Hand-over note after the visit to the toy importer

The customer needs a battery floor toy for children from three up: a sports car that turns itself into a standing robot and back while it drives about. Their present bump-and-go cars sell poorly because they do only one thing. There is no remote control. The child switches it on and it looks after itself, with lights and sound.

What they asked for:
- 200,000 a year.
- As a car, at most 240 mm long, 115 mm wide and 75 mm high. As a robot, at most 210 mm tall and 170 mm across.
- 350 g with cells.
- Three AA cells (IEC R6, up to 14.5 x 50.5 mm each), 4.5 V, and 1.3 W while running.
- At least 0.25 m/s on smooth indoor floors. When it meets a wall or a chair leg it must find a free way by itself.
- From car to robot and back within 10 s, with each form held for at least a second so that the child sees it.
- A child will hold the body while it moves. Nothing may break or strip.
- The standing robot must take a 15 N push from the front on the chest, and 15 N downward on an arm.
- EN 71 and EN 62115 apply. No small part may come off, and the cells may be reached only with a tool.

Factory cost should stay under 4.20 US dollars without cells and box. The buyer was firm on this.

The maker is an ordinary toy factory with its own tool room. It works with moulding, blow moulding, spraying, pad printing, ultrasonic welding and hand assembly. Its usual suppliers do die casting, pressings, springs, turned parts, rubber, textiles, small motors and circuit boards.

**Design reasoning**

**What the toy has to do at once**

It drives, turns away from walls and keeps changing form, on 1.3 W, which is 0.29 A at 4.5 V. The lift is the heavy duty. I estimate that 85 g acts at the end of a body about 107 mm long: 0.085 x 9.81 x 107 = 89 N mm. The hard cases are a child holding the body, and the two 15 N pushes.

**One motor, no steering electronics**

Two motors with a bump sensor and a reversing driver would do the job. A size 130 motor takes about 0.14 A here, so a second would bring 1.3 W to 1.9 W, and the driver costs money too. The cost aim settles it: one motor runs all the time in one direction, and mechanisms do the rest.

**Folding a 189 mm robot into a 66 mm car**

The hood must rise 116 mm and move 98 mm back. A vertical lift would need at least two telescoping stages inside a 75 mm car. A hood fixed to a hinged body would end with its grille facing the ceiling.

I use a four-bar linkage instead. The torso turns 90° on the rear shell, with 107 mm between its pivots. The roof is the second link, 102 mm long, and turns 96.6°. The hood is level at both ends and becomes the chest. In the car form hood and roof stay 12° short of a straight line, so the linkage can start.

The doors must come in to meet the car's width. An arm on one hinge would turn its door away from the flank. Two 30 mm parallel bars on each side keep the door's direction and bring it in by 30 x (sin 79° - sin 11°) = 23.7 mm. As the roof turns against the hood, a rod across its front end moves a slider by 7.5 mm. That slider swings both rear bars and tips up the head, so the arms need no drive of their own.

**A drive that turns away from walls**

The drive wheels sit in a turret that can turn endlessly. Its upright shaft drives the axle through a 10-tooth pinion and an 18-tooth crown. For a shaft torque T, the total pull is 1.8T/7 = 0.257T on 14 mm wheels. The turret's reaction makes the two wheels differ by T/9.6 = 0.104T. The right wheel therefore gives 70 % of the pull and slips first at a wall, and the turret swings until the way is free.

The ratio from the motor is 3.6 x 5.6 x 18/56 x 1.8 = 11.7. At 5,000 rpm this gives 0.31 m/s.

**Lifting, resting and being held**

A lead screw would need reversing. A crank gives a back-and-forth motion by itself. It moves a slider whose two racks turn toothed sectors on the shins, cut from a 15-tooth, module 1 gear; 90° takes 11.8 mm. The body asks 89/7.5 = 12 N, about 16 N with friction.

A rigid crank pin in a yoke would give no rest. If the body were held, the stalled motor's 0.58 N m on a 5.9 mm throw would put about 100 N on the racks at mid-stroke, and more near the ends. So the yoke is a hairpin spring, preloaded to 440 N mm, and the throw is 8 mm. The crank travels 2.1 mm further than the slider at each end. The spring takes this up while the body lies on its stop, for about 77° of the crank, or 1.6 s. While lifting, the crank works on the short part of the legs: 440/18 = 24 N. Lowering has at least 440/31.5 = 14 N. With the body held, the legs give by the whole stroke and no clutch is needed.

**Torque from motor to crank**

The motor gives 0.4 mN m at 5,000 rpm and stalls at 1.5. Driving takes about 0.1. The crank's ratio is 3.6 x 5.6³ = 632, and I assume 66 % efficiency.
- Lifting needs at most 16 N x 8 mm = 0.13 N m, or 0.31 mN m at the motor. With driving that makes 0.41, so the motor runs close to 5,000 rpm and a cycle takes 7.6 s.
- A held body needs about 39 N x 8 mm = 0.31 N m, or 0.32 with a little friction, which is well inside stall.

The last gear stage is module 0.7. At 0.32 N m its teeth carry 16 N, about 32 MPa over a 2.4 mm face. With module 0.5 and the same teeth it would be 63 MPa, near the limit of acetal.

**Materials and how the parts are made**

At 200,000 a year the shells repay moulds. Blow moulding would be cheaper in tools, but it can't form screw bosses, sectors and hinge seats in the same piece. Shells, chassis, arms and rear bars are moulded ABS, mostly with 1.5 mm walls and 0.7° draft; side cores form the cross holes. The front bars are glass-filled nylon, because they carry most of a push on the arm. Lenses and glazing are polycarbonate. Gears, crank rollers, sliders and the turret are acetal, because they rub. The drive tyres are TPE, stretched from a 9.4 mm bore onto 10 mm hubs. Battery contacts are stamped phosphor bronze, and the spring is coiled from 1.8 mm wire.

Most hinges are 2 mm steel shafts, pressed into 1.95 mm holes on one side and running in 2.2 mm holes on the other. Small trim is cemented, most of it on pegs, so that a child can't pick it off.

**Bought parts and the leads into a moving body**

I buy the motor, a 28 mm speaker, slide switch, LEDs, shafts, screws and a four-way plug. The board carries sound, flashing, a resettable fuse and protection against reversed cells.

Four thin leads must follow the torso through 90°. They run in two slit ribs under the deck, past a cable tie, and in a free bow into the left thigh, where a second tie holds them. I estimate 53 mm of bow for 45 mm needed.

The cells lie at the tail, on average 88 mm behind the turret, and balance the body when it reaches forward.

**Building it and opening it again**

The chassis is built first: contacts, speaker, switch, rear axle and turret, then gears and motor under one cover. Crank gear, slider, rollers and spring go on top. The torso hooks into the rear shell through two notches, and the gear cover closes its bearings from below. With the shell lying beside the chassis, the plug goes in; then four screws join them. Chest, arms and head follow as one group, on the neck pin and the roof pin. The child's parent opens only the battery door, whose screw stays in it.

**Check against the brief**

- Car size: met, about 213 x 101 x 66 mm, mirrors included.
- Robot size: met, 189 mm tall and 148 mm across.
- Mass, 350 g: to be weighed; I estimate 329 g.
- Power, 1.3 W: to be tested; 4.5 V x 0.29 A leaves no margin. A stall makes it 2.1 W, which the buyer must judge. If normal running passes 1.3 W, the board must dim the lights.
- Speed: met by calculation, 0.31 m/s. The axle's crown clears the floor by only 1.45 mm, so carpet is out.
- Finding a free way: to be tested on real floors.
- Cycle and rests: met by calculation on open floor, 7.6 s and 1.6 s. While the turret swings at a wall the motor slows down, at 0.75 mN m to 3,400 rpm or less, and a cycle spent there misses the limit with over 11 s. Unless the buyer exempts it, the motor must be stronger or the right tyre slip sooner; to be tested.
- Body held: the spring reaches about 1,400 MPa, which is high; its life is to be tested, and if it fails the coil needs more turns. If the turret also swings at a wall, it may take 0.75 mN m. That leaves 0.31 N m for the 0.32 needed, so the motor may stall until one of them is free. The toy then draws 0.47 A, too little to trip the 0.75 A fuse. Heating must be tested to EN 62115; if it is too high, the motor needs a smaller fuse of its own.
- Chest push: to be tested. The shins' stop takes 15 x 107/8 = 200 N on two sides. The slimmest part of each shin sees about 26 MPa, against about 40 for ABS. But each lift pin also presses on its small saddle in the shell with (200 - 15)/2 = 92 N, or 23 MPa on 2 x 2 mm; if it gives, the saddle must be wider. Both pushes have to be tested with the base held: standing free, the toy weighs only 3.2 N and tips or slides first. Whether it must also stay upright is a question for the buyer.
- Arm push: to be tested. By plain statics the front bar carries 41 N at its elbow and sees 53 MPa. The elbow pins share the load once the arm has tilted by 2°. ABS stands only about 40 MPa, so the front bars are moulded in glass-filled nylon, good for about 100 MPa even when damp; it costs more and may wear the carriers they turn in. The rear bar carries 41 - 15 = 26 N and sees 53 x 26/41 = 34 MPa, so it stays in ABS, with little to spare. But its 5.2 mm stud sees up to 26 x 30/13.6 = 57 MPa, unless shoulder and screw flange relieve it. That must be worked out, or the rear bars moulded in glass-filled nylon too. This must be tested before tools are cut.
- Cells: not met for short ones. The contacts stand 50.2 mm apart as sized, but AA cells are sold down to about 49.2 mm, and such a cell lies 1 mm loose. Each leaf would have to stand some 0.6 mm further out. On its way in through the slot in the bay's roof it would then give 1.3 mm instead of 0.7, at roughly 900 MPa, and phosphor bronze takes about 600. Leaf and slot have to be worked out together, with the guards that keep a reversed cell off the plus leaves, and tested with the shortest and the longest cells.
- Small parts and access to cells: provided for by cement and the screwed door; to be tested to the standards. Finger traps at the folding joints have yet to be worked out, and their gaps closed or widened.
- Cost: not costed; this must be done before release. One motor, steering without sensors, and front bars and wheels that fit both sides serve it.

The model that follows doesn't have the leaves for short cells yet. They hold up its release, and so do the front and rear bars until they have passed the arm push. The cycle time at a wall, the finger traps and the cost must be settled before release too.

design.py (build123d, millimetres) builds the pieces and their assembly, and ends with product, the parts list, where each made piece names the folder of its shop programs. Its other words: bodies: what moves as one, the first standing still; joins: how the copies of a body hold; joints: a tree, each at 0 in the pose drawn; stops: copies that meet at the end of a range; loops: pins that close a linkage; couples: gears, screws, belts and cables; followers: pushed along until they touch; rolls: how it runs on the floor; cables: drawn only; order: each copy with the way it comes from, and how far; show: about six seconds of the product at work; along: threaded on before the wire is fixed; pushed: stays until it is moved on; bends: pressed aside as the other moves; in_place: wound, tied or threaded where it sits; yearly: how many are made in a year; spec: the ratings, loads, sizes and flows of such a product; turn: leaves its place by turning; drives: what moves each axis. Part 1 of 4:

FILE: design.py
"""Transforming robot car: a bump-and-go toy on three AA cells, drawn in its robot form. X runs from nose to tail."""

import math
from functools import cache
from itertools import combinations

from build123d import *


# ---- mouldings, shafts and screws
WALL, PANE = 1.5, 1.1
DRAFT, BOSS_DRAFT = 0.7, 1.5
GAP = 0.1  # between a shell and what lies in it
SHAFT = 2
RUNNING = 2.2  # hole that turns on a shaft
GEAR_BORE = 2.15
PRESSED = 1.95  # hole that grips a shaft
KNURL = 2.04  # a knurl's mean diameter; its crests stand 2.1 across and pass the running holes
LEAD = 0.3  # chamfer at the mouth of a bore
LED_HOLE = 3.15
SEAM_W, SEAM, RIVET_D = 1, 0.4, 1.6  # width and depth of moulded seams, and mock rivets
PEG, PEG_HOLE = 2, 2.15  # cemented: no small piece may come off a toy
SCREW, PILOT, CLEAR, BOSS = 2.2, 1.7, 2.4, 4.6
POST = 2 * SCREW  # a stud or spigot with a washer screw in its end
WASHER, WIDE_WASHER = 6.4, 8  # the flanges of those screws
SOCKET = 5.2  # room for a screw's head and the driver

# length and knurled stretches of the bought shafts: each is plain wherever something turns on it
SHAFTS = {
    "Gear shaft": (20, [(0.5, 2.5)]), "Turret shaft": (18, [(0.5, 4), (12.5, 16)]), "Drive axle": (28, [(3, 25)]), "Rear axle": (92, [(0.5, 7), (85, 91.5)]),
    "Short pin": (7, [(0.5, 3.5)]), "Head pin": (10, [(0.5, 2)]), "Pin": (12, [(0.5, 2)]), "Neck pin": (16, [(0.5, 2.5)]), "Flap pin": (34, [(12, 22)]), "Crank rod": (46, [(0.5, 3)]), "Roof pin": (48, [(0.5, 3)]),
}

# ---- the four-bar linkage of shell, torso, hood and roof: places are (x, z). In the car form hood and roof stay 12 degrees short of their straight line.
OVER = 0.2  # degrees from each pose to its stop
LIFT_AT, LIFT = (3, 36), 90
HOOD_AT = (-6, 143)
ROOF_AT = (45.7, 59.5)
COWL_AT = (43, 161.2)  # the roof's pins in the hood; to keep the linkage off its dead centre their eyes just show behind the hood
HOOD_DROP = (LIFT_AT[0] - (HOOD_AT[1] - LIFT_AT[1]) - HOOD_AT[0], LIFT_AT[1] + (HOOD_AT[0] - LIFT_AT[0]) - HOOD_AT[1])
COWL_DOWN = (COWL_AT[0] + HOOD_DROP[0], COWL_AT[1] + HOOD_DROP[1])
ROOF_SWING = math.degrees(math.atan2(COWL_AT[0] - ROOF_AT[0], COWL_AT[1] - ROOF_AT[1]) - math.atan2(COWL_DOWN[0] - ROOF_AT[0], COWL_DOWN[1] - ROOF_AT[1]))

# ---- head and arms: a rod across the roof's front end moves one slider under the hood, and that works three cranks
ARM_STROKE = 7.5
HEAD_AT, HEAD_SWING = (33, 158.4), 85
HEAD_PIN = (HEAD_AT[0] - ARM_STROKE / 2, HEAD_AT[1] - ARM_STROKE / 2 / math.tan(math.radians(HEAD_SWING / 2)))
ROOF_PIN = (COWL_AT[0] - ARM_STROKE / 2, COWL_AT[1] - ARM_STROKE / 2 / math.tan(math.radians(ROOF_SWING / 2)))
BAR, BAR_OPEN, BAR_SWING = 30, 79, 68
BAR_AT = [(22.5, 33), (37, 29.3)]  # front and rear bar on the right side
BAR_END = [(x + BAR * math.cos(math.radians(BAR_OPEN)), y + BAR * math.sin(math.radians(BAR_OPEN))) for x, y in BAR_AT]
BAR_PIN = (BAR_AT[1][0] - ARM_STROKE / 2, BAR_AT[1][1] + ARM_STROKE / 2 / math.tan(math.radians(BAR_SWING / 2)))
BAR_Z, BAR_W, BAR_EYE, BAR_PIN_D = (145.3, 151), 4, 5, 3.6
STUDS, HUBS, SHOULDER, STUD_SEAT = (6, 5.2), (8.4, 6), 7.8, 156.6  # front and rear bar; the rear one's shoulder lies above the torso's back
FINGER_L, FINGER_W, PAD_R = 5.4, 3, 5.5  # a finger on the front bar meets the carrier's pad: the open arm's stop
YOKE_Z, CARRIER_Z, CARRIER_SEAT, CARRIER_TOP = (153.5, 155), (155.2, 157), 158.3, 159.6
WING = [(30, 23.2), (24.4, 27.6), (24.4, 30.2), (25.9, 32.4), (27.6, 36.4), (30.2, 39.6), (36.4, 39.6), (39.8, 35.8), (43.4, 32), (43.4, 23.2)]
YOKE_X, YOKE_Y, YOKE_BEAM_Z = (33.1, 43.4), 24.6, (151.2, 153.7)  # the cross bar
SPINE_W, SPINE_Z, PRONG, FORK_Y = 5.4, 148.6, 3, (13.6, 19.6)
CHEEK_Y, EYE = (2.9, 5), 4.3
HEAD_LUG_Y, COWL_ARM_Y, COWL_LUG_Y, COWL_ROOT = (14.6, 17), (19.8, 23), (23.2, 26.2), (39.6, 157.5)
DECK_LUG_Y, ROOF_LUG_Y = (18, 20.5), (20.8, 24)
CARRIER_SCREWS = [(23.2, 23), (28.6, 18.9)]
CARRIER = [(11, 14.6), (11, 16), (17, 18), (16.6, 26), (16.6, 35.4), (20, 38.6), (26, 38.6), (39.6, 35.2), (42.4, 31.6), (42.4, 27), (41.4, 23.2), (36.6, 23.2), (35.1, 19.8), (35.1, 14.6)]
CARRIER_BEAM = [(19, 14.6), (19, 22), *CARRIER[3:12], (30.4, 23.2), (30.4, 14.6)]
SKIRT_X, SKIRT_Z = (11, 25), 144.2
FOOT = (21.6, 23.8), (15.4, 19)  # in the car form it stands over the torso's back and takes a push on the hood

# ---- road wheels
WHEEL_D, WHEEL_W, RIM_D, WEB_Z, TREADS, SPOKES = 34, 10, 26.6, (6.2, 7.6), 26, 5
AXLE_AT, REAR_WHEEL_Y = (58, WHEEL_D / 2), 38.5
FIST_AT, FRONT_WHEEL_Y = (3, 138.5), 62.5
STUB_D, STUB_L, STUB_HEAD = 1.98, 12.4, (3.4, 0.8)  # the front wheels' pins

# ---- chassis
FLOOR_Z = (6.5, 8)
FLOOR = [(-33, 17), (-33, 29), (-30, 33.5), (-14, 34), (-9, 39), (36, 40), (39, 37.4), (82, 37.4), (91.4, 29.5)]
TURRET_AT, NOSE_D, NOSE_Z, NOSE_EDGE_Z = (-22, 0), 41, 21, 17
CORNER = [(-33, 17, 6.5), (-33, 29, 6.5), (-30, 33.5, 6.5), (-11.5, 33.9, 6.5), (-11.5, 17, 6.5), (-32.6, 17.2, 13), (-32.6, 28.8, 13), (-29.8, 33.3, 13), (-24, 17.4, 21), (-24, 33, 21), (-11.9, 33.4, 21), (-11.9, 17.4, 21)]
SIDE_WALL, SIDE_WALL_Z = [(41, 37.3), (81.95, 37.3), (91.3, 29.45), (91.3, 26), (89.5, 26), (89.5, 28.6), (81.3, 35.5), (41, 35.5)], 29.6
FRONT_SCREW, REAR_SCREW, REAR_SCREW_Z = (-10, 37.4), (44, 33.8), 36  # clear of the turret's skirt
TOWER_AT, SPIGOT_D, SPIGOT_L = (-16.5, 22.5), 5.5, 3  # two spigots in the shell's towers locate it
COVER_SCREW, SUNK_SCREWS, SUNK_Z = (-4, 22), [(29, -17.5), (31, 4)], (24, 25.4)  # two lie under the crank gear, in wells that locate the cover
COVER_Z = (26.2, 27.7)
COVER = [(-25.5, 3.5), (-20, 4), (-9, 26), (43, 26)]
SPEAKER_AT, SWITCH_AT, BOARD_AT = (23.6, 24.2), (31.6, -7), (75, 0, 30)
BOARD, BOARD_HOLES = (30, 22, 1.2), [(-11.5, 0), (11.5, 0)]
WIRE_D, WIRE_WAY, BUNDLE = 0.8, 3, 2.2
WIRE_FORKS, WIRE_Y, WIRE_Z, THIGH_TIE = (12.4, 36), -27.5, 39.6, (-2.7, -16.2, 78.9)  # under the deck and in the thigh
TIE_RIB = (WIRE_FORKS[0] + 0.8, WIRE_FORKS[0] + 5.6), (WIRE_Y - 6.2, WIRE_Y - 4.6)  # the deck tie's head lies against it
SOCKET_AT, SOCKET_PITCH = (8.6, 7.6), 2  # JST PH, four ways; its place on the board
BOARD_PADS, BOARD_PAD_Y = (-11, -7, -3, 5), 9

# ---- battery bay for three AA cells (IEC R6: 14.5 x 50.5 at most)
CELL_D, CELL_L, CELL_X, CELL_Z = 14.3, 50.3, (48.25, 67.75, 82.35), 15.4
BAY_X, BAY_Y, BAY_Z, BAY_WALL = (40.8, 89.9), 27.6, (22.9, 24.2), 1.4
DOOR_TABS, DOOR_TAB_W, DOOR_SCREW = (AXLE_AT[0], 75), 6, (AXLE_AT[0], -20)
WAIST, WAIST_L = 1.6, 2  # of the door's captive screw
STRIP, LEAF_W, CLIP_R, CLIP_LEG, BRIDGE_DROP = 0.25, 7, 0.62, 4, 1.4
LEAF = [(15.2, 173), (7.2, 9.5), (6.5, 0)]  # each run from the clip on, and the bend that follows it: down the wall, folded up to the cell, on to the bay's roof
LEAF_R = 0.5
PLUS_ENDS, GUARD_Y, GUARD_Z, SIGN_Y = (1, -1, 1), 24.05, 11.5, 17  # a guard at each plus leaf lets only the cell's pip through

# ---- gearing: module 0.5 and 0.7 in the last stage, the pinions shifted out and the wheels in
MODULE, SHIFT, BACKLASH, SPREAD = 0.5, 0.4, 0.08, 0.05
ADDENDUM = 1.15  # modules: long teeth stay in mesh through the play of bores and moulds
PINION, CROWN, SPUR, TURRET_GEAR, AXLE_CROWN = 10, 36, 56, 18, 18
FACE, PINION_FACE = 2, 4.5
GATE_R, GATE_POCKET = 3.3, (2, 0.5)  # the gears' gates lie outside their thrust seats, in a pocket where the next piece runs close
LAST_MODULE, LAST_FACE, LAST_PINION_FACE = 0.7, 2.4, 4.7
PINION_R = MODULE * (PINION / 2 + SHIFT) + SPREAD  # a pinion's axis above a crown's pitch plane
STAGE = MODULE * (PINION + SPUR) / 2 + SPREAD
MOTOR_AT, MOTOR_SHAFT_L = (12.5, -10.6, FLOOR_Z[1] + 7.55), 8
CROWN_AT = (MOTOR_AT[0], 3)
IDLER_Z, SECOND_Z, CRANK_Z = NOSE_Z + 0.3, NOSE_Z + 2.7, COVER_Z[1] + 0.2


def toward(a, b):
    return math.degrees(math.atan2(b[1] - a[1], b[0] - a[0]))


def step(a, length, angle):
    return (a[0] + length * math.cos(math.radians(angle)), a[1] + length * math.sin(math.radians(angle)))


SPAN, REACH = math.dist(CROWN_AT, TURRET_AT), MODULE * (TURRET_GEAR + SPUR) / 2 + SPREAD
IDLER_AT = step(CROWN_AT, STAGE, toward(CROWN_AT, TURRET_AT) - math.degrees(math.acos((SPAN**2 + STAGE**2 - REACH**2) / (2 * SPAN * STAGE))))
SECOND_AT = step(IDLER_AT, STAGE, -76)
CRANK_AT = step(SECOND_AT, LAST_MODULE * (PINION + SPUR) / 2 + SPREAD, 17)

# ---- slider, racks and sectors
RACK_MODULE, SECTOR, SECTOR_TEETH = 1, 15, range(-5, 2)
SECTOR_R = RACK_MODULE * SECTOR / 2
STROKE = SECTOR_R * math.radians(LIFT)
# The crank throws further than the slider can go. While the spring takes up the rest, the body lies on its stop: for 77 degrees of the crank in each form, play deducted.
THROW, CRANK_PIN_D = 8, 5.6
CRANK_TURN = -math.degrees(math.acos(STROKE / 2 / THROW))
CRANK_PIN_AT = step(CRANK_AT, THROW, 180 + CRANK_TURN)
ROLLER_D, ROLLER_L, ROLLER_FLANGE = 6.4, 4.8, (9, 0.8)
RACK_Y, RACK_X, RACK_FOOT, RACK_TEETH = (28.8, 32.6), (-15, 24), 25.3, range(-5, 2)
SLIDER_X, SLIDER_Y, SLIDER_Z = (-10.4, 44), 26, (32, 33.5)
GUIDES, GUIDE_PAD = [(6, 22), (3, -22), (39, -22)], (39, 22)  # out of the sweep of the spring's lower leg
ROLLER_Z = [SLIDER_Z[1] + GAP + k * (ROLLER_L + 0.05) for k in range(3)]  # the feet of both rollers, and the crank pin's end
# The spring's legs pinch a lug with 440 N mm (540 more a radian) and are the crank's yoke. Before they open they lift with 24 N and lower with 14;
# the body asks 12 N in the car form (16 with friction) and less from there on. Held fast, they give by the whole stroke, at 740 N mm and 1400 MPa.
SPRING_WIRE, SPRING_R, SPRING_PITCH, SPRING_TURNS, SPRING_PRELOAD = 1.8, 8, 1.85, 3.5, 47
SPRING_Y, LUG_Y, LUG_Z, LEG_END_Y, KINK, KINK_R = 18.6, (-20.2, -17.8), 44.8, -21, 50, 4
LEG_GAP = ROLLER_D + 2 * GAP
SPRING_AT = (CRANK_PIN_AT[0] - (LEG_GAP + SPRING_WIRE) / 2 + SPRING_R, SPRING_Y)
SPRING_WRAP = 360 * SPRING_TURNS + KINK
KINK_RUN = (SPRING_R - LEG_GAP - SPRING_WIRE + (SPRING_R + KINK_R) * math.cos(math.radians(KINK)) - KINK_R) / math.sin(math.radians(KINK))
KINK_FROM = step(step((0, 0), SPRING_R, -KINK), KINK_RUN, -90 - KINK)
KINK_CENTRE = step(KINK_FROM, KINK_R, -KINK)
SPRING_SCREWS = [(SPRING_AT[0] + side * 4.4, SPRING_Y) for side in (1, -1)]
SPRING_POST_Z = SLIDER_Z[1] + SPRING_WIRE + SPRING_PITCH * SPRING_WRAP / 360 + 0.2

# ---- turret: only its skirt shows
DRIVE_WHEEL_D, DRIVE_HUB_D, DRIVE_WHEEL_Y = 14, 10, (7.6, 11.6)
TYRE_BORE = 9.4  # both tyres are stretched onto their hubs
TURRET_D, TURRET_Z, TURRET_WALL, SKIRT_D = 35, (3.2, 16.3), 1.3, 49
TURRET_HUB, HUB_Z, TURRET_PINION_Z = 4.6, 15.3, 9.4
END_PLAY, SLEEVE_D, SLEEVE_Y = (0.15, 0.3), 3.8, 2  # left and right; wheels and crown are pressed up against each other
TURRET_SCREW_X, TURRET_SCREW_Z, SADDLE_Y = 11, 5.4, (12.1, 13.7)

# ---- rear shell: rings of its skin from the sill up, each from the front centre round the right side to the rear centre
SILL_Z = 11
BODY_RINGS = [
    [(-52, 0, 8), (-46, 27, 8), (-30, 40.3, 8), (-10, 43, 8), (8, 43.2, 8), (24, 43.8, 8), (41, 47.4, 8), (58, 48.8, 8), (75, 48.4, 8), (88.5, 43.6, 8), (95.5, 28.5, 8), (97.7, 14, 8), (98.3, 0, 8)],
    [(-51, 0, 24), (-45, 26.5, 24), (-30, 39, 24), (-10, 41.6, 24), (8, 42, 24), (24, 42.6, 24), (41, 46.3, 24), (58, 48.2, 24), (75, 47.7, 24), (88, 43, 24), (94.8, 28, 24), (97, 14, 24), (97.6, 0, 24)],
    [(-49, 0, 36), (-43, 25.5, 36), (-29, 37.5, 36), (-10, 40, 36), (8, 40.5, 36), (24, 41.2, 36), (41, 44, 37), (58, 46.8, 37), (74.5, 46.4, 36.5), (87, 41.8, 35), (93.4, 27.5, 36), (95.6, 13.5, 36.5), (96.2, 0, 36.5)],
    [(-45, 0, 43), (-40, 23.5, 43), (-27, 35, 43), (-9, 37.6, 43), (8, 38.5, 43.5), (24, 39.4, 44), (41, 41, 45), (58, 42.6, 43.6), (73.5, 42, 42.8), (84.5, 37.6, 40.5), (91.4, 26, 43), (93.6, 13, 44), (94.2, 0, 44)],
    [(-38, 0, 49), (-34, 20, 49), (-23, 30, 49), (-7, 33, 49), (9, 34.5, 50), (24, 36, 51), (41, 37.2, 51.5), (57, 36.8, 47.6), (71.5, 36, 45.4), (81.5, 32.4, 45), (88.6, 23, 48.4), (90.8, 11.5, 49), (91.4, 0, 49)],
    [(-26, 0, 55), (-23, 15, 55), (-15, 23, 55.5), (-3, 26.5, 56), (11, 28.5, 57), (25, 30, 58.5), (41, 30.6, 59), (55.5, 30, 55.6), (68.5, 28.6, 52.4), (77.5, 25.4, 50.8), (83, 18, 51.2), (85, 9, 51.6), (85.5, 0, 51.7)],
    [(-6, 0, 61), (-4, 8, 61), (1, 13, 61.5), (9, 16, 62.5), (19, 17.5, 63.5), (29, 18.3, 64), (41, 18.5, 63.6), (52, 18, 61), (61, 16.5, 58.4), (67, 14, 56.8), (71, 10, 56), (72.6, 5, 55.9), (73, 0, 55.9)],
    [(26, 0, 66), (26.5, 1.5, 65.95), (28, 2.8, 65.8), (30, 3.6, 65.6), (33, 4, 65.3), (36, 4, 65), (39, 4, 64.7), (41, 4, 64.5), (43, 3.8, 64.3), (45, 3.2, 64.1), (46, 2.3, 64), (46.6, 1.2, 63.94), (46.8, 0, 63.92)],
]
DOORWAY = [(-31, 0), (-31, 14.3), (-20, 19.6), (-8, 22.6), (2, 24.4), (2.6, 41.6), (32, 42.6), (38, 46), (41, 53), (50.2, 53.6), (50.8, 75)]  # the edge that doors and roof close on
SILL_Y, ARCH_D = 34.5, 38
FLANK_CREASE = [(11, 19.7), (23, 25), (33.6, 33), (46.2, 41.2)]
TAIL_CUT, TAIL_CUT_Y = [(75.5, 0), (76, SILL_Z), (81, 22), (87, 34), (105, 34), (105, 0)], 33
DECK = [(3.2, 37.8, 34), (52, 37.8, 34), (3.6, 37.4, 42), (14, 22, 48), (13, 10, 47.6), (27, 28, 52), (27, 10, 52.8), (41, 32.5, 54), (41, 10, 54.6), (51.6, 29.6, 53.6), (51.6, 10, 54.4)]
PEDESTAL = [(-24.9, 6.6, 21), (-12.4, 27.4, 21), (-2, 28.3, 21), (16, 28.3, 21), (-24.5, 6.3, 39), (-12, 27, 39), (-2, 27.9, 39), (15.6, 27.9, 39), (-19, 5, 43), (-8, 23.4, 43), (-1, 25, 43), (15.4, 25, 43)]
TERRACE = [(-16.2, 3.8), (-6.6, 19.6), (0, 21), (14, 21)]  # outer edge of the raised steps on the pedestal
TERRACE_STEPS = [(0, 2, 0.8), (3.6, 5.6, 0.8)]
BADGE_AT, BADGE_D = (-2, 0), 13
PROW = [(-32.2, 5.2, 21), (-29.4, 9, 21), (-20, 9.4, 21), (-31.8, 5, 34.3), (-29.1, 8.7, 34.3), (-20.4, 9.1, 34.3), (-30.5, 4.6, 35.5), (-28.4, 7.6, 35.5), (-20.5, 8, 35.5)]
TOWER_D, TOWER_Z = 8.6, 36.4
WIRE_HOLE = (4, -22.8)
CHANNEL = [(-17.9, 36.7, 18), (8, 36.7, 18), (-17.6, 36.4, 33.6), (7.7, 36.4, 33.6)]
BEARING_BLOCK = [(-7.2, 31, 20), (-7.2, 38.2, 20), (8, 31, 20), (8, 38.2, 20), (-6.9, 31.3, 40), (-6.9, 37.9, 40), (7.7, 31.3, 40), (7.7, 37.9, 40)]
LEG_SLOT_X, LEG_SLOT_Y, LEG_NOTCH_Z = (-16.1, 7.48), (28.3, 33.1), 31  # the slot's rear end and its notch stop the shin, just past the two poses
SADDLE, SADDLE_Z = (LEG_SLOT_Y[0] - 2.2, LEG_SLOT_Y[0] - 0.2), LIFT_AT[1] - 0.95
PIN_GATE = (-6.5, 25.3)  # the notch through which a lift pin goes in
REAR_WINDOW = [(54, 30), (65, 31), (76, 29.6), (82, 23), (84, 8)]
WINDOW_PEGS = [(60, 33.2), (86.4, 8)]
TAIL_LENS = [(70.6, 38.4), (75, 40.2), (78, 42.2), (83.6, 40.2), (86.4, 35.4), (85.8, 32.4), (82, 35)]
LENS_PEGS = [(68.2, 38.2), (84.4, 30.2)]
TAIL_PANEL, TAIL_PEGS = [(87, 50), (87, 33.5), (89, 29), (90.4, 18), (91, 0)], [(20, 17), (20, 37)]

# ---- torso: armour plates as corner points of the right side, (y, z) on the parting and (x, y, z) ahead of it
TORSO_X, BACK_X, BACK_T, KNEE_X = 0.5, 4, 1.3, -6.6
CHEST = [(20, 132.5), (27.6, 130), (28.6, 125), (24.6, 117), (21, 109), (10, 106)], [(-14, 4, 131.4), (-14.6, 4, 123), (-11.6, 12, 131.4), (-12, 12, 120.6), (-7, 21, 130.8), (-7, 20.6, 122.6), (-2.6, 26.6, 127.6), (-4.4, 23.2, 119.6), (-9.6, 10, 114)]
ABDOMEN = [(22.6, 120), (22.6, 108), (18, 100), (8, 93)], [(-14.8, 3.5, 117), (-13.4, 3.5, 106), (-11.6, 3.5, 98), (-11.4, 10, 117), (-10.8, 10, 105), (-5.6, 20.4, 115), (-7, 18.4, 108)]
HIP = [(24.4, 117), (25.2, 106), (8, 87), (2, 92), (2, 99)], [(-6.4, 20.4, 109.6), (-5.8, 21.2, 103.6), (-8.6, 8.6, 91), (-10.6, 6, 98)]
PELVIS = [(10, 100), (9.4, 84), (5, 79.6)], [(-11.4, 5.6, 97), (-10.4, 6.8, 89), (-8.6, 5, 83), (-7.8, 3.2, 81.2)]
THIGH = [(9, 94), (21, 104), (25.6, 101), (28.8, 90), (27.6, 77), (24, 68), (12, 67), (9.2, 78)], [(-11, 11.8, 89.8), (-11.8, 20, 89.9), (-9, 26.4, 89.8), (-8.8, 13, 78), (-8.6, 21.4, 78), (-3.6, 25.4, 75), (-5.4, 22.4, 100)]
KNEE = [(11.6, 80), (25, 80), (25, 64), (18.4, 57.9), (12.4, 64)], [(KNEE_X, y, z) for y, z in ((14, 79.6), (21, 79), (23.2, 71), (22.6, 64.8), (18.2, 58.2), (13.8, 64.8), (12.4, 72.6))]
KNEE_SIDE = [(21, 78), (30.2, 77.6), (30.4, 59.6), (23, 60.6)], [(-4, 24.4, 73), (-5.4, 27.6, 68), (-4.6, 28.6, 61.6), (-4.4, 24.4, 62)]
SHIN = [(-0.6, LIFT_AT[1]), (-1, 46), (-2, 57), (-3.6, 63), (-0.4, 63), (-0.4, 77), (1.2, 77), (4.2, 63), (4.8, 57), (7.4, 45), (7.4, LIFT_AT[1] + 1)]
SHIN_FRONT = [(RACK_Y[0] - 0.1, 26), (RACK_Y[1] + 0.1, 26), (RACK_Y[1] + 0.1, 50), (31.5, 63), (29.9, 78), (27.9, 78), (27.4, 64), (RACK_Y[0] - 0.1, 58)]
KNEE_RIBS = [((27.1, 31), (60, 77.4)), ((24.6, 31), (74, 86)), ((22, 31), (67, 68.4))]
CHEST_VENT = [(13.2, 130.3), (20.6, 128.6), (20.4, 125.2), (13.4, 128.2)]
ARMOUR_SEAMS = [[(21.2, 123.4), (24.2, 121.6)], [(17.4, 120.4), (21.6, 119)], [(16.6, 94.6), (19.2, 95.6), (22.2, 97), (23.4, 98.6), (25.6, 97.6)], [(24.6, 67.7), (31, 67.7)]]
ARMOUR_RIVETS = [(9.7, 129.8), (7.6, 126.5), (20.8, 97.9), (23.8, 95.6)]
THIGH_PLATE, SHIN_FLUTE = (-5.6, (78.6, 88.6)), [(-4, 46.6), (-0.6, 46.6), (-1.3, 54.4), (-4, 54.4)]
NECK_Y, NECK_D, NECK_LUG_Y = (2, 5), 6, (5.3, 8)
BELLY = [(0, 130.4), (5, 128.4), (10, 118.6), (10.2, 108.6), (16.6, 107.2), (5, 99.4), (0, 99)]
BELLY_WINDOW, BELLY_FLUTES = [(1.8, 126.4), (3.4, 115.8)], (121.4, 118.4)
BELT = [(0, 98.6), (5.2, 99), (19.8, 109.2), (20.8, 104), (8.4, 91.6), (6.6, 89), (4.8, 83.2), (3, 81.6), (0, 81.6)]
KNEE_CAP = [(14.6, 79.4), (20.6, 78.4), (22.8, 71), (22.2, 65), (18.2, 58.8), (14.2, 65), (12.8, 72.6)], [(-10.2, 14.7, 79.2), (-10, 20.5, 78.2), (-10.8, 16, 76), (-10.6, 20, 75), (-8.6, 22.7, 71), (-8, 22.1, 65.1), (-7.8, 18.2, 59), (-8.2, 14.3, 65.1), (-9, 12.9, 72.6), (-10.2, 16, 68), (-9.9, 20, 67.4)]
BELT_POCKET, KNEE_SLIT = [(10.4, 97.4), (18.4, 104.8)], (18, 74.4, 1.2)  # the slit: y, its lower end, and the width of the rib in it
INSERT_T = 1.3
BELLY_PEGS, BELT_PEGS, KNEE_PEGS = [(6.4, 113), (-6.4, 113)], [(0, 94), (0, 87.5)], [(18, 71.4), (18, 66)]
TORSO_SCREWS = [(22.4, 83.6), (20.6, 123.6)]
BACK = [(0, 80.4), (8.6, 80.4), (12, 70), (24, 68), (27.6, 77), (28.8, 90), (25.6, 101), (24.8, 108), (24.6, 117), (28.6, 125), (27.8, 128.8), (20, 131.6), (17, 131.6), (17, 104), (11, 95), (6, 92), (5, 84), (0, 84)]
BACK_FIELD = [(9.6, 81.8), (13.1, 71.4), (23, 70), (26, 77), (27.2, 90), (24, 101), (23.2, 108), (23, 117.4), (27, 125), (26.5, 127.9), (20, 130.2)]
THIGH_NOTCH = (-17.2, -14), (93, 101.4)
BACK_LED, BACK_WIRES, NECK_WIRES = (-14.5, 84), (-21, 73.6), (-7.5, -10.5)
BACK_WAIST = (96, 104)

# ---- hood
HOOD_RINGS = [
    [(-14.8, 0, 128), (-13.3, 10.5, 128), (-9.2, 21, 128), (-3.6, 30, 128), (2.4, 38, 128), (10, 43, 128), (23, 45, 128), (38, 45.3, 128), (54, 45, 128), (72, 35, 128), (82, 0, 128)],
    [(-14.1, 0, 141), (-12.6, 10.3, 141), (-8.4, 20.6, 141), (-2.6, 29.3, 141), (3.4, 37, 141), (10.6, 42, 141), (23, 44.3, 142), (38, 44.7, 142), (54, 44.4, 142), (71, 34.5, 142), (81, 0, 142)],
    [(-13, 0, 146.5), (-11.5, 10, 146.5), (-7.2, 20, 146.8), (-1.1, 28.5, 147.3), (4.9, 35.7, 148), (11.6, 40.9, 149.5), (23.2, 43.5, 152), (38, 44, 153), (54, 43.7, 153), (70, 34, 153), (80, 0, 153)],
    [(-10.6, 0, 151), (-9.1, 9.4, 151), (-4.9, 18.9, 151.5), (1.3, 27.1, 152), (7, 33.7, 153), (13.2, 38.8, 154.6), (23.7, 41.8, 157.4), (38, 42.5, 159), (54, 42.2, 159.3), (68.5, 33, 159.5), (78, 0, 159.5)],
    [(-6, 0, 153.7), (-4.6, 8, 153.8), (-0.6, 16, 154.4), (5, 23.4, 155.4), (10.2, 29.4, 156.8), (15.8, 34.2, 158.5), (24.8, 37.4, 161.1), (38, 38.4, 163.1), (53.6, 38.2, 163.9), (66, 30, 164), (73, 0, 164)],
    [(2, 0, 156.4), (3, 5.5, 156.5), (5.6, 11, 157.1), (9.6, 16, 158.1), (14, 20, 159.1), (19, 23, 160.1), (27, 25, 161.4), (39, 26, 162.8), (52, 25.6, 163.9), (61, 19, 164.6), (65, 0, 165)],
    [(16, 0, 160.2), (16.2, 0.8, 160.23), (16.8, 1.6, 160.32), (18, 2.2, 160.5), (20, 2.7, 160.8), (23, 3, 161.25), (28, 3, 162), (36, 3, 163.2), (44, 3, 164.4), (49, 2, 165.15), (51, 0, 165.45)],
]
HOOD_PLAN = [(36.4, 14), (36.4, 24), (42.6, 31), (49.4, 37.6), (48, 50)]  # rear edge
HOOD_SIDE = [(-20, 120), (-20, 132), (7.4, 132), (7.6, 141), (9, 148.4), (13.6, 153.8), (20.6, 156.8), (28, 157), (34, 155.6), (40.6, 152.4), (44.6, 156.4), (47.4, 160), (56, 161), (56, 120)]
HOOD_CHIN = [(19, 141.4), (19.8, 144.4), (26, 144.4), (26.2, 140), (28.6, 135), (34, 132), (34.2, 120)]
NOTCH, NOTCH_DEPTH = [(1.6, 3), (2.6, 8.4), (12, 12), (23, 13.2), (40, 14)], 150.6
KIDNEY, KIDNEY_RIM = [(0.9, 146), (18.6, 146.2), (19.8, 149), (18.2, 151.8), (0.9, 151.4)], 1.2
HEADLAMP = [(20.4, 146.8), (34.6, 147.8), (37, 152.7), (29.6, 152), (21.4, 151.5)]
LENS_BAND = [(0, 145.4), (45, 145.7), (45, 154), (29, 152.6), (19, 152.1), (16, 151.1), (0, 151.1)]
LENS_LAND, GRILLE_LAND = [(3, 149.8), (9, 149.8), (16, 149.8), (19, 150.6), (24, 150.8), (29, 151.1), (33, 151.2), (36, 151.2)], [(3, 150.3), (9, 150.4), (15, 150.5), (20, 150.5)]
LENS_FLUTES = [(3.8, 7), (24.4, 5)]  # grille and headlamp: the first one's y, and their number
LENS_T, GRILLE_BRIDGE = 1.2, ((-1.6, 1.6), (147.8, 149.6))
BUMPER_Z, SHELF_Z, SHELF_X = 135.4, (144.3, 145.6), 3.9
BUMPER_SCREW, NOSE_LED = (1.6, 13), (1, 20.5)
NECK_BRIDGE, SHELF_HOLE, SHELF_FORK = ((-6, -2.6), (146.6, 147.8)), (-2.8, 9.8), (-3, -15.6)  # they keep the nose's leads out of the neck

# ---- head: (y, z) on its sloping back, then (x, y, z) ahead of it
NAPE = (31.6, 158, 0.14)  # x of the back at this z, and its lean
SKULL = [(10.6, 158.2), (11.6, 163), (10.4, 175.6), (8.4, 180.6), (3.6, 183)], [(18, 2.4, 160.4), (19.6, 6.4, 161), (24, 9.6, 160.4), (16.2, 2.4, 166), (18.4, 7, 166), (23, 10.2, 167), (15.4, 2.4, 174), (18.2, 6.4, 174), (23, 9.2, 175), (18, 4, 179), (23, 6.6, 180.4)]
CREST = [(3.8, 176), (3.4, 183.6)], [(14.6, 2.2, 177), (15, 2.2, 178.6), (19.4, 2.6, 182.3), (25, 2.9, 183.3)]
VISOR = [(11.9, 169.4), (11.2, 179.2)], [(13.9, 3, 170.2), (14.3, 3, 174.6), (16.8, 8, 169.8), (17, 7.6, 174), (21.6, 11.2, 170.4), (25.4, 11, 178.2)]
BROW = [(3.8, 169.4), (3.4, 176.6)], [(12.5, 2.2, 171), (12.5, 2.2, 173.6), (15, 3, 176)]
MUZZLE = [(3.8, 161), (4.2, 169)], [(14.6, 1.2, 168), (14.4, 2.6, 165.6), (16.4, 1, 161.8)]
TEMPLE = [(9.8, 176), (7.8, 181.6)], [(16.2, 5.2, 175.8), (17.2, 4.2, 178.8), (18.6, 7.4, 177), (22, 6.8, 181)]
CHIN = [(9, 158.3), (9.4, 160.4)], [(16.4, 2.2, 158.2), (16, 2.2, 160), (18.6, 5.8, 158.2), (18.4, 6, 160.1)]
EYE_SLIT = [(4.2, 168.2), (7.6, 168.6)]
CHEEK = [(12.2, 161), (12.2, 166)], [(26, 11.6, 161.4), (27, 11.6, 165.4)]
COLLAR = [(10.8, 157), (10.8, 158.5)], [(14.8, 7.6, 157.25), (14.8, 7.6, 158.25), (13.6, 3, 157.25), (13.6, 3, 158.25)]
HEAD_PEGS, HEAD_PEG_X = [(0, 165.5), (0, 175)], 25
FLAP = [(13.2, 155.9), (13, 163), (11.8, 176), (8, 188), (2.9, 188.7)]

# ---- roof, drawn lying on the car: sections from the top centre down the right side
ROOF_ROWS = [
    [(-60, 0, 45), (-60, 14, 45), (-60, 26, 44.6), (-60, 31.6, 41.6), (-60, 34, 35.6), (-60, 24, 28), (-60, 0, 26)],
    [(-42, 0, 53.6), (-42, 13, 53.4), (-42, 25, 52), (-42, 31, 48), (-42, 34, 40), (-42, 24, 31), (-42, 0, 29)],
    [(-22, 0, 61.6), (-22, 13, 61), (-22, 24, 58.6), (-22, 30.4, 52), (-22, 34.6, 40), (-22, 24, 30), (-22, 0, 28)],
    [(-2, 0, 65.4), (-2, 13, 64.8), (-2, 24, 62.2), (-2, 30.6, 54.4), (-2, 35, 41), (-2, 24, 31), (-2, 0, 29)],
    [(24, 0, 65.8), (24, 13, 65.2), (24, 24, 63), (24, 31.4, 56.6), (24, 35.6, 44), (24, 24, 33), (24, 0, 31)],
    [(52, 0, 62.6), (52, 13, 62.4), (52, 24, 61.8), (52, 31.6, 58), (52, 36, 47), (52, 24, 37), (52, 0, 35)],
]
ROOF_PLAN = [(-50.4, 25), (-43, 31), (-42, 40), (44.2, 40), (44.2, 24.8), (48.2, 24.8)]
ROOF_GUSSET = [(-12, 3.2), (-1.6, -1), (-1.6, 6), (-12, 6)]  # from the hinge; it ties each lug to the skin
ROOF_RAIL = [(-65, 20), (-65, 45), (-44, 46.6), (-22, 54.8), (-2, 58.4), (24, 59.2), (38, 57.4), (55, 57.4), (55, 20)]
WINDSCREEN = [(-41, 12), (-39, 22.6), (-20, 20.6), (-17, 10)]
GLASS_EDGE = [(-65, 20), (-65, 48.4), (-42, 47.6), (-20, 45.6), (5, 48), (25, 53), (38, 58), (55, 58), (55, 20)]
GLASS_X, GLASS_OPEN, GLASS_PEGS = (-42, 32), (-11, 20), [(-14, 10), (26, 23)]

# ---- door and forearm of the right side
DOOR_ROWS = [(10, [(69.6, 120), (71.5, 136), (71.3, 150), (66.6, 162)]), (45, [(69.6, 120), (71.5, 136), (71, 149), (65.2, 162)]), (80, [(68, 120), (69.8, 136), (69, 149), (64.8, 162)])]
DOOR = [(16.8, 152), (31, 159), (37, 159.2), (75.3, 156), (75, 149), (71, 141.2), (54, 140.6), (43, 134), (36, 125), (19.5, 128.4), (21.8, 134), (21.8, 143)]
DOOR_CREASE = [(23, 137.8), (32, 137.2), (42, 141.4), (62, 144.8)]
MIRROR = [(32, 66.4, 154.4), (37.4, 66.4, 154.4), (32.6, 66.4, 157.6), (37, 66.4, 157.6), (33.4, 74, 155.2), (36.2, 74, 155.2), (33.6, 74, 157.2), (36, 74, 157.2)]
DOOR_RIB_X, DOOR_SCREW_AT, DOOR_SEAT, DOOR_PEG_AT = 55, (36.7, 155.2), 2, (36.7, 140)
DOOR_PROPS, DOOR_PROP_Z = (24.6, 46.6), (141.6, 151)  # ribs that seat the door on the housing
FOREARM_Y, HOUSING_Y, HOUSING_X, HOUSING_Z, ELBOW_Z = (57, 62), 66.4, (22.4, 47.6), 158.4, BAR_Z[0] - 2.4
FOREARM = [(-9.4, 133.6), (-9.4, 144.2), (-5, 145), (3, 145), (4.6, 143.8), (6.4, 145.1), (26, 145.1), (26, 130.4), (6.4, 130.8), (4.6, 132.8), (3, 132), (-6, 132)]
FINGERS, SLEEVE_RIBS, CUFF_RIBS = (135.6, 138.6, 141.6), (136.1, 138.3, 140.5, 142.7), [133.8 + 1.9 * k for k in range(6)]


# ---- shapes that the pieces are built from
def spot(axis, u, v, w):
    """The point at w along an axis; u and v are the other two coordinates, in the order x, y, z."""
    return {"x": (w, u, v), "y": (u, w, v), "z": (u, v, w)}[axis]


def slab(outline, start, end, draft=0, axis="z", r=0):
    """An outline with corner radius r, extruded from start to end; with draft it narrows on the way."""
    by = abs(end - start) * math.tan(math.radians(draft))
    low, high = ([spot(axis, u, v, w) for u, v in points] for points, w in ((outline, start), (inset(outline, by), end)))
    faces = [Face(Wire.make_polygon(points)) for points in (low, high)]
    if r:
        faces = [f.fillet_2d(radius, f.vertices()) for f, radius in zip(faces, (r, r - by))]
    if not draft:
        return Solid.extrude(faces[0], spot(axis, 0, 0, end - start))
    if r:
        return Solid.make_loft([f.outer_wire() for f in faces], True)
    sides = [Face(Wire.make_polygon([low[k - 1], low[k], high[k], high[k - 1]])) for k in range(len(low))]
    return Solid(Shell(faces + sides))


def block(us, vs, start, end, draft=0, axis="z", r=0):
    return slab([(us[0], vs[0]), (us[1], vs[0]), (us[1], vs[1]), (us[0], vs[1])], start, end, draft, axis, r)


def rod(at, start, end, d, draft=0, axis="z"):
    """A pin, hole or boss of diameter d at its start; with draft it narrows toward its end."""
    plane, length = Plane(spot(axis, *at, start), z_dir=spot(axis, 0, 0, end - start)), abs(end - start)
    return Solid.make_cone(d / 2, d / 2 - length * math.tan(math.radians(draft)), length, plane) if draft else Solid.make_cylinder(d / 2, length, plane)


def boss(at, root, tip, d=BOSS, axis="z"):
    """A drafted boss that has the diameter d at its tip."""
    return rod(at, root, tip, d + 2 * abs(tip - root) * math.tan(math.radians(BOSS_DRAFT)), BOSS_DRAFT, axis)


def pilot(at, mouth, end, axis="z"):
    """The cored hole for a tapping screw."""
    return rod(at, mouth, end, PILOT + 0.05, DRAFT, axis)


def lead_in(at, face, way, d, axis="z", by=LEAD):
    """The chamfer at the mouth of a bore that runs from a face in the sense way."""
    return Solid.make_cone(d / 2 + by + GAP, d / 2 - GAP, by + 2 * GAP, Plane(spot(axis, *at, face - way * GAP), z_dir=spot(axis, 0, 0, way)))


def link(a, b, width, start, end, draft=0, axis="z"):
    """A bar or slot with round ends about a and b."""
    along, wires = toward(a, b), []
    for w, r in ((start, width / 2), (end, width / 2 - abs(end - start) * math.tan(math.radians(draft)))):
        p = [Vector(spot(axis, *step(c, r, along + turn), w)) for c, turn in ((b, -90), (b, 0), (b, 90), (a, 90), (a, 180), (a, 270))]
        wires.append(Wire([Edge.make_three_point_arc(*p[:3]), Edge.make_line(p[2], p[3]), Edge.make_three_point_arc(*p[3:]), Edge.make_line(p[5], p[0])]))
    return Solid.make_loft(wires, True) if draft else Solid.extrude(Face(wires[0]), spot(axis, 0, 0, end - start))


def seam(line, start, end, axis, width=SEAM_W):
    """A strip along a line of points, extruded from start to end."""
    ways = [toward(a, b) for a, b in zip(line, line[1:])]
    corners = list(zip(line, ways[:1] + ways, ways + ways[-1:]))
    edge = lambda side: [step(p, width / 2 / math.cos(math.radians(b - a) / 2), (a + b) / 2 + 90 * side) for p, a, b in corners]
    return slab(edge(1) + edge(-1)[::-1], start, end, axis=axis)


def whole(half, k=1):
    """An outline of the right side with its mirror image; k says which coordinate is y."""
    return half + [tuple(-c if i == k else c for i, c in enumerate(p)) for p in reversed(half) if p[k]]


def pair(*places, k=1):
    return [tuple(side * c if i == k else c for i, c in enumerate(p)) for p in places for side in (1, -1)]


def twins(*solids):
    return [*solids, *(s.mirror(Plane.XZ) for s in solids)]


def inset(outline, by):
    """A polygon moved inward."""
    out, n = [], len(outline)
    sign = math.copysign(1, sum(a[0] * b[1] - b[0] * a[1] for a, b in zip(outline, outline[1:] + outline[:1])))
    for i, p in enumerate(outline):
        a, b = toward(outline[i - 1], p), toward(p, outline[(i + 1) % n])
        turn = (b - a + 180) % 360 - 180
        out.append(step(p, by / math.cos(math.radians(turn / 2)), a + turn / 2 + 90 * sign))
    return out


def gem(corners, wall=0, mouth=(0, 0, -1)):
    """A faceted block over its corner points. With wall: the room in it, open on the side that faces mouth."""
    solid = ConvexPolyhedron(corners, mode=Mode.PRIVATE).solid()
    if not wall:
        return solid
    planes = [(tuple(n := f.normal_at()), n.dot(f.center()) + (1 if n.dot(Vector(mouth).normalized()) > 0.999 else -wall)) for f in solid.faces()]
    cross = lambda a, b: (a[1] * b[2] - a[2] * b[1], a[2] * b[0] - a[0] * b[2], a[0] * b[1] - a[1] * b[0])
    dot = lambda a, b: a[0] * b[0] + a[1] * b[1] + a[2] * b[2]
    found = []
    for (a, p), (b, q), (c, r) in combinations(planes, 3):
        if abs(det := dot(a, cross(b, c))) > 1e-6:
            v = tuple((p * i + q * j + r * k) / det for i, j, k in zip(cross(b, c), cross(c, a), cross(a, b)))
            if all(dot(n, v) < d + 1e-7 for n, d in planes) and all(math.dist(v, w) > 1e-4 for w in found):
                found.append(v)
    return ConvexPolyhedron(found, mode=Mode.PRIVATE).solid()


def sculpt(rings, wall=0, lid=True, count=18):
    """A smooth skin through rings, each given for the right side; with wall, the surface so far inside it. lid: the last ring closes the top."""
    rings = [[Vector(p) for p in whole(r)] for r in rings]
    gaps = [sum((q - p).length for p, q in zip(a, b)) / len(a) for a, b in zip(rings, rings[1:])]
    rates = [[(q - p) / h for p, q in zip(a, b)] for a, b, h in zip(rings, rings[1:], gaps)]
    gentle = lambda p, q: Vector(*(2 * u * v / (u + v) if u * v > 0 else 0 for u, v in zip(p, q)))
    slopes = [rates[0], *([gentle(p, q) for p, q in zip(a, b)] for a, b in zip(rates, rates[1:])), rates[-1]]
    grid = []
    for i in range(count):
        s, k = i * sum(gaps) / (count - 1), 0
        while k < len(gaps) - 1 and s > gaps[k]:
            s, k = s - gaps[k], k + 1
        t, h = s / gaps[k], gaps[k]
        grid.append([a * ((1 + 2 * t) * (1 - t) ** 2) + p * (t * (1 - t) ** 2 * h) + b * (t * t * (3 - 2 * t)) + q * (t * t * (t - 1) * h) for a, b, p, q in zip(rings[k], rings[k + 1], slopes[k], slopes[k + 1])])
    wires, n = [], len(grid[0])
    for i, ring in enumerate(grid):
        onward = [q - p for p, q in zip(grid[max(i - 1, 0)], grid[min(i + 1, count - 1)])]
        if i == 0 or i == count - 1 and not lid:
            onward = [Vector(0, 0, 1) if lid else Vector(1, 0, 0)] * n
        inward = [((ring[(j + 1) % n] - ring[j]).normalized() + (ring[j] - ring[j - 1]).normalized()).cross(onward[j]).normalized() for j in range(n)]
        if i == count - 1 and lid:
            inward = [Vector(0, 0, -1)] * n
        points = [p + v * wall for p, v in zip(ring, inward)]
        wires.append(Wire([Edge.make_spline(points[n // 2 :] + points[: n // 2], periodic=True, parameters=list(range(n + 1)))]))
    return Solid.make_loft(wires)


def lug(at, span, d, root):
    """An eye about an axis along y at (x, z), on a foot that runs to the height root."""
    (x, z), spread = at, abs(root - at[1]) * 0.05
    p = [(x - d / 2 - spread, root), (x - d / 2, z), (x, z + math.copysign(d / 2, z - root)), (x + d / 2, z), (x + d / 2 + spread, root)]
    p = [Vector(u, span[0] - 1, v) for u, v in p]
    side = Face(Wire([Edge.make_line(p[0], p[1]), Edge.make_three_point_arc(*p[1:4]), Edge.make_line(p[3], p[4]), Edge.make_line(p[4], p[0])]))
    return (Solid.extrude(side, (0, span[1] - span[0] + 2, 0)) & block((x - 2 * d, x + 2 * d), span, root, z + math.copysign(d, z - root), DRAFT)).solid()


def teeth(count, module=MODULE, shift=0, backlash=BACKLASH, addendum=ADDENDUM, at=0):
    """The outline of an involute gear (20 degrees) at height at, with a tooth on +x."""
    pitch, alpha = module * count / 2, math.radians(20)
    base, tip, root = pitch * math.cos(alpha), pitch + module * min(addendum + shift, 1.3), pitch - module * (addendum + 0.25 - shift)
    involute = lambda a: math.tan(a) - a
    half = lambda r: math.degrees((module * (math.pi / 2 + 2 * shift * math.tan(alpha)) - backlash) / (2 * pitch) + involute(alpha) - involute(math.acos(min(base / r, 1))))
    low, edges = max(base, root), []
    radii = (low, (low + tip) / 2, tip)
    for k in range(count):
        point = lambda r, a: Vector(*step((0, 0), r, 360 * k / count + a), at)
        edges += [Edge.make_three_point_arc(*(point(r, side * half(r)) for r in radii)) for side in (-1, 1)]
        edges += [Edge.make_line(point(root, side * half(low)), point(low, side * half(low))) for side in (-1, 1) if low > root]
        edges += [Edge.make_line(point(tip, -half(tip)), point(tip, half(tip))), Edge.make_line(point(root, half(low)), point(root, 360 / count - half(low)))]
    return Face(Wire(edges))


def crown_teeth(count):
    """Face teeth with their pitch plane on z = 0, pointing up; one stands on +x."""
    r = MODULE * count / 2
    tooth = gem([(x, side * w, z) for x, foot, top in ((r - 0.4, 0.36, 0.12), (r + 0.9, 0.56, 0.12)) for w, z in ((foot, -0.8), (top, 0.4)) for side in (1, -1)])
    return [tooth.rotate(Axis.Z, 360 * k / count) for k in range(count)]


def meshed(angle, at, count, other, other_count):
    """The angle of the gear at other that fits the teeth of this one."""
    line = toward(at, other)
    return line + 180 + 180 / other_count - (angle - line) * count / other_count


def height(solid, x, y):
    """Where a skin passes over a place."""
    return max(p.Z for p, _ in solid.find_intersection_points(Axis((x, y, 0), (0, 0, 1))))


def depth(solid, y, z, end=min):
    """Where a line along x enters a skin, or with max, where it leaves."""
    return end(p.X for p, _ in solid.find_intersection_points(Axis((0, y, z), (1, 0, 0))))


def swing(at, angle):
    """A turn about the axis along y through (x, z)."""
    return Pos(at[0], 0, at[1]) * Rot(0, angle, 0) * Pos(-at[0], 0, -at[1])


CUT, COMMON = Mode.SUBTRACT, Mode.INTERSECT


# ---- rear shell and its glazing
@cache
def body_skin(wall):
    return sculpt(BODY_RINGS, wall)


@cache
def shell_body(wall):
    """The rear shell as one lump, or the room so far inside it."""
    with BuildPart() as body:
        add(body_skin(wall))
        add(slab(inset(DOORWAY + [(-70, DOORWAY[-1][1]), (-70, 0)], -wall), -60, 60, axis="y"), mode=CUT)
        add([gem(whole(corners), wall) for corners in (DECK, PEDESTAL, PROW, CHANNEL)] + twins(gem(BEARING_BLOCK, wall)))
    return body.part.solid()


def shell_openings():
    """What is cut from below: the front over the chassis, the wheel arches and the tail's corners."""
    front = block((-60, -10), (-SILL_Y, SILL_Y), 0, NOSE_Z)
    tip = block((-60, DOORWAY[1][0] + 0.3), (-60, 60), 0, NOSE_Z)
    arch = slab([(AXLE_AT[0] - ARCH_D / 2 - 0.3, 0), (AXLE_AT[0] - ARCH_D / 2, AXLE_AT[1]), (AXLE_AT[0] + ARCH_D / 2, AXLE_AT[1]), (AXLE_AT[0] + ARCH_D / 2 + 0.3, 0)], 38, 60, axis="y")
    return [block((-60, 110), (-60, 60), 0, SILL_Z), front, tip, *twins(arch, rod(AXLE_AT, 38, 60, ARCH_D, axis="y"), slab(TAIL_CUT, TAIL_CUT_Y, 60, axis="y"))]


def leg_slots():
    """What is cut from above: the channels of shins and racks, and the notches for the lift pins."""
    (x0, x1), (y0, y1), (u, v) = LEG_SLOT_X, LEG_SLOT_Y, PIN_GATE
    wide = block((x0, BEARING_BLOCK[0][0]), (y0, SILL_Y + 0.3), 45, 31.5, DRAFT)
    gate = block((u - 1.5, u + 1.5), (v - 0.2, y0 + 1), 45, 31, DRAFT, r=1.2)
    return twins(block((x0 - 4, x1), (y0 - 0.25, y1 + 0.25), 52, LEG_NOTCH_Z, DRAFT), wide, gate, block((-5.4, -2.4), (SILL_Y, SILL_Y + 1.8), 41, 38))

def pin_seats():
    """The saddles of the lift pins are open below; flat ears of the gear cover close them."""
    (x, z), (y0, y1), r = LIFT_AT, (PIN_GATE[1], LEG_SLOT_Y[0] + 0.2), RUNNING / 2
    mouth = slab([(x - r - LEAD, SADDLE_Z - GAP), (x - r, SADDLE_Z + LEAD), (x - r, z), (x + r, z), (x + r, SADDLE_Z + LEAD), (x + r + LEAD, SADDLE_Z - GAP)], y0, y1, axis="y")
    return twins(block((PIN_GATE[0], x + 5), (SLIDER_Y - 1, y1), z - 6, SADDLE_Z), mouth, rod(LIFT_AT, y0, y1, RUNNING, axis="y"))


def wire_fork(x):
    """A slit rib under the deck that grips the four leads and keeps them off the slider."""
    foot, half = WIRE_Z - 2, WIRE_D
    slit = slab([(WIRE_Y + side * w, z) for side, run in ((1, 1), (-1, -1)) for w, z in ((half + 0.5, foot - GAP), (half, foot + 0.8), (half - 0.04, WIRE_Z + 1.2))[::run]], x - 2, x + 2, axis="x")
    return block((x - 0.8, x + 0.8), (WIRE_Y - 2.8, WIRE_Y + 2.8), 56, foot, DRAFT) - slit


def window_prisms(grow=0):
    return [slab(inset(whole(REAR_WINDOW), -grow), 33, 70, r=3 + grow), *twins(slab(inset(TAIL_LENS, -grow), 30, 70))]


def make_rear_shell():
    x, z = LIFT_AT
    with BuildPart() as shell:
        add(shell_body(0))
        add(twins(seam(FLANK_CREASE, 39, 55, "y") - body_skin(SEAM / 2)), mode=CUT)
        # steps and boss on the pedestal
        top = PEDESTAL[-1][2]
        for outer, inner, rise in TERRACE_STEPS:
            add(slab(inset(whole(TERRACE), outer), top - 0.2, top + rise, 20) - slab(inset(whole(TERRACE), inner), top + rise + 0.1, top - 0.3, 20))
        with BuildSketch(Plane.XY.offset(top - 0.2)):
            with Locations(BADGE_AT):
                RegularPolygon(BADGE_D / 2, 6)
        extrude(amount=0.7, taper=20)
        # hollow towers, and inside: screw bosses, the saddles of the lift pins and the forks for the leads
        add(shell_body(WALL), mode=CUT)
        towers = [rod(at, NOSE_Z, TOWER_Z, TOWER_D, DRAFT) for at in pair(TOWER_AT)]
        add([t.chamfer(0.8, None, t.edges().sort_by(Axis.Z)[-1:]) for t in towers])
        inside = [boss(at, 56, REAR_SCREW_Z) for at in pair(REAR_SCREW)] + [boss(at, 21.4, SILL_Z) for at in pair(FRONT_SCREW)] + [boss(at, 44, NOSE_Z, TOWER_D + GAP) for at in pair(TOWER_AT)]
        add([s & shell_body(WALL / 2) for s in inside + twins(block((x - 4, x + 4), SADDLE, 46, SADDLE_Z)) + [wire_fork(u) for u in WIRE_FORKS] + [block(*TIE_RIB, 56, WIRE_Z - 1.2, DRAFT)]])
        add([pilot(at, SILL_Z, SILL_Z + 8) for at in pair(FRONT_SCREW)] + [pilot(at, REAR_SCREW_Z, REAR_SCREW_Z + 11) for at in pair(REAR_SCREW)], mode=CUT)
        add([room for at in pair(TOWER_AT) for room in (rod(at, NOSE_Z, TOWER_Z - WALL, SPIGOT_D + GAP, DRAFT), lead_in(at, NOSE_Z, 1, SPIGOT_D + GAP))], mode=CUT)
        add(shell_openings() + leg_slots() + pin_seats(), mode=CUT)
        # the roof's hinge
        add(twins(lug(ROOF_AT, DECK_LUG_Y, 4.8, DECK[7][2] - 0.2)))
        add([rod(ROOF_AT, -25, 25, RUNNING, axis="y"), lead_in(ROOF_AT, -DECK_LUG_Y[1], 1, RUNNING, "y")], mode=CUT)
        add(window_prisms(), mode=CUT)
        # the leads' hole is flared both ways
        add([rod(WIRE_HOLE, 38, 50, WIRE_WAY), rod(WIRE_HOLE, top, 50, WIRE_WAY + 1), lead_in(WIRE_HOLE, top, -1, WIRE_WAY, by=0.5), lead_in(WIRE_HOLE, top - WALL, 1, WIRE_WAY, by=0.5)], mode=CUT)
        add([rod(at, 88, 105, PEG_HOLE, axis="x") for at in pair(*TAIL_PEGS, k=0)], mode=CUT)
        add([rod(at, (h := height(body_skin(WALL), *at)) + 0.7, h - 3, PEG) for at in pair(*WINDOW_PEGS, *LENS_PEGS)])
    return shell.part


def make_tail_panel():
    with BuildPart() as panel:
        add(slab(whole([(105, 50)] + TAIL_PANEL), SILL_Z, 60))
        add(body_skin(-WALL - 2 * GAP), mode=COMMON)
        add([body_skin(-2 * GAP), *shell_openings()[3:]], mode=CUT)
        for y, z in pair(*TAIL_PEGS, k=0):
            x = depth(body_skin(0), y, z, max)
            add(rod((y, z), x + 0.9, x - 1.9, PEG, axis="x"))
    return panel.part


def pane(outline, plug, pegs):
    """Glazing that fills a window of the rear shell from inside, with a flange and eyes for the pegs."""
    with BuildPart() as glass:
        add([outline, *(rod(at, 30, 70, 5) for at in pegs)])
        add(body_skin(WALL + 2 * GAP), mode=COMMON)
        add(plug & body_skin(0.3))
        add(body_skin(WALL + 2 * GAP + PANE), mode=CUT)
        add([rod(at, 25, 70, PEG_HOLE) for at in pegs], mode=CUT)
    return glass.part


def make_rear_window():
    return pane(window_prisms(1)[0], window_prisms(-0.15)[0], pair(*WINDOW_PEGS))


@cache
def make_right_tail_lens():
    return pane(window_prisms(1)[1], window_prisms(-0.15)[1], LENS_PEGS)


def make_left_tail_lens():
    return mirror(make_right_tail_lens(), Plane.XZ)


# ---- torso
def plate(armour, wall=0, middle=True):
    corners = [(TORSO_X, y, z) for y, z in armour[0]] + armour[1]
    return gem(whole(corners) if middle else corners, wall, (1, 0, 0))


@cache
def torso_body(wall):
    with BuildPart() as body:
        add([plate(a, wall) for a in (CHEST, ABDOMEN, PELVIS)] + twins(*(plate(a, wall, False) for a in (HIP, THIGH, KNEE, KNEE_SIDE))))
    return body.part


def make_shin():
    """The right shin with its sector; a side core draws the teeth."""
    with BuildPart() as shin:
        gear = Plane((LIFT_AT[0], RACK_Y[0] - 0.3, LIFT_AT[1]), x_dir=(0, 0, -1), z_dir=(0, 1, 0)) * teeth(SECTOR, RACK_MODULE, backlash=0.2, addendum=1)
        extrude(gear, amount=4.6, dir=(0, 1, 0), taper=DRAFT)
        fan = [step(LIFT_AT, 12, -90 + 360 / SECTOR * k) for k in (SECTOR_TEETH[0] - 0.5, -3, -1, SECTOR_TEETH[-1] + 0.5)]
        add(slab([LIFT_AT, *fan], 25, 35, axis="y"), mode=COMMON)
        add([rod(LIFT_AT, 25, 35, 8.2, DRAFT, "y"), slab(SHIN, 25, 35, DRAFT, "y")])
        add(slab(SHIN_FRONT, TORSO_X, -8, DRAFT, "x") + slab(SHIN_FRONT, TORSO_X, 13, DRAFT, "x"), mode=COMMON)
        add([slab(SHIN_FLUTE, 29.8, 29.8 + SEAM_W, axis="y"), rod(LIFT_AT, 25, 35, PRESSED, axis="y"), lead_in(LIFT_AT, SHIN_FRONT[1][0], -1, PRESSED, "y")], mode=CUT)
    return shin.part.solid()


def knee_rib(grow=0):
    y, z, width = KNEE_SLIT
    return block((y - width / 2 - grow, y + width / 2 + grow), (z - grow, KNEE_CAP[1][1][2] + 30 * grow), KNEE_X + 0.5, KNEE_CAP[1][0][0] - 20 * grow, DRAFT, "x")
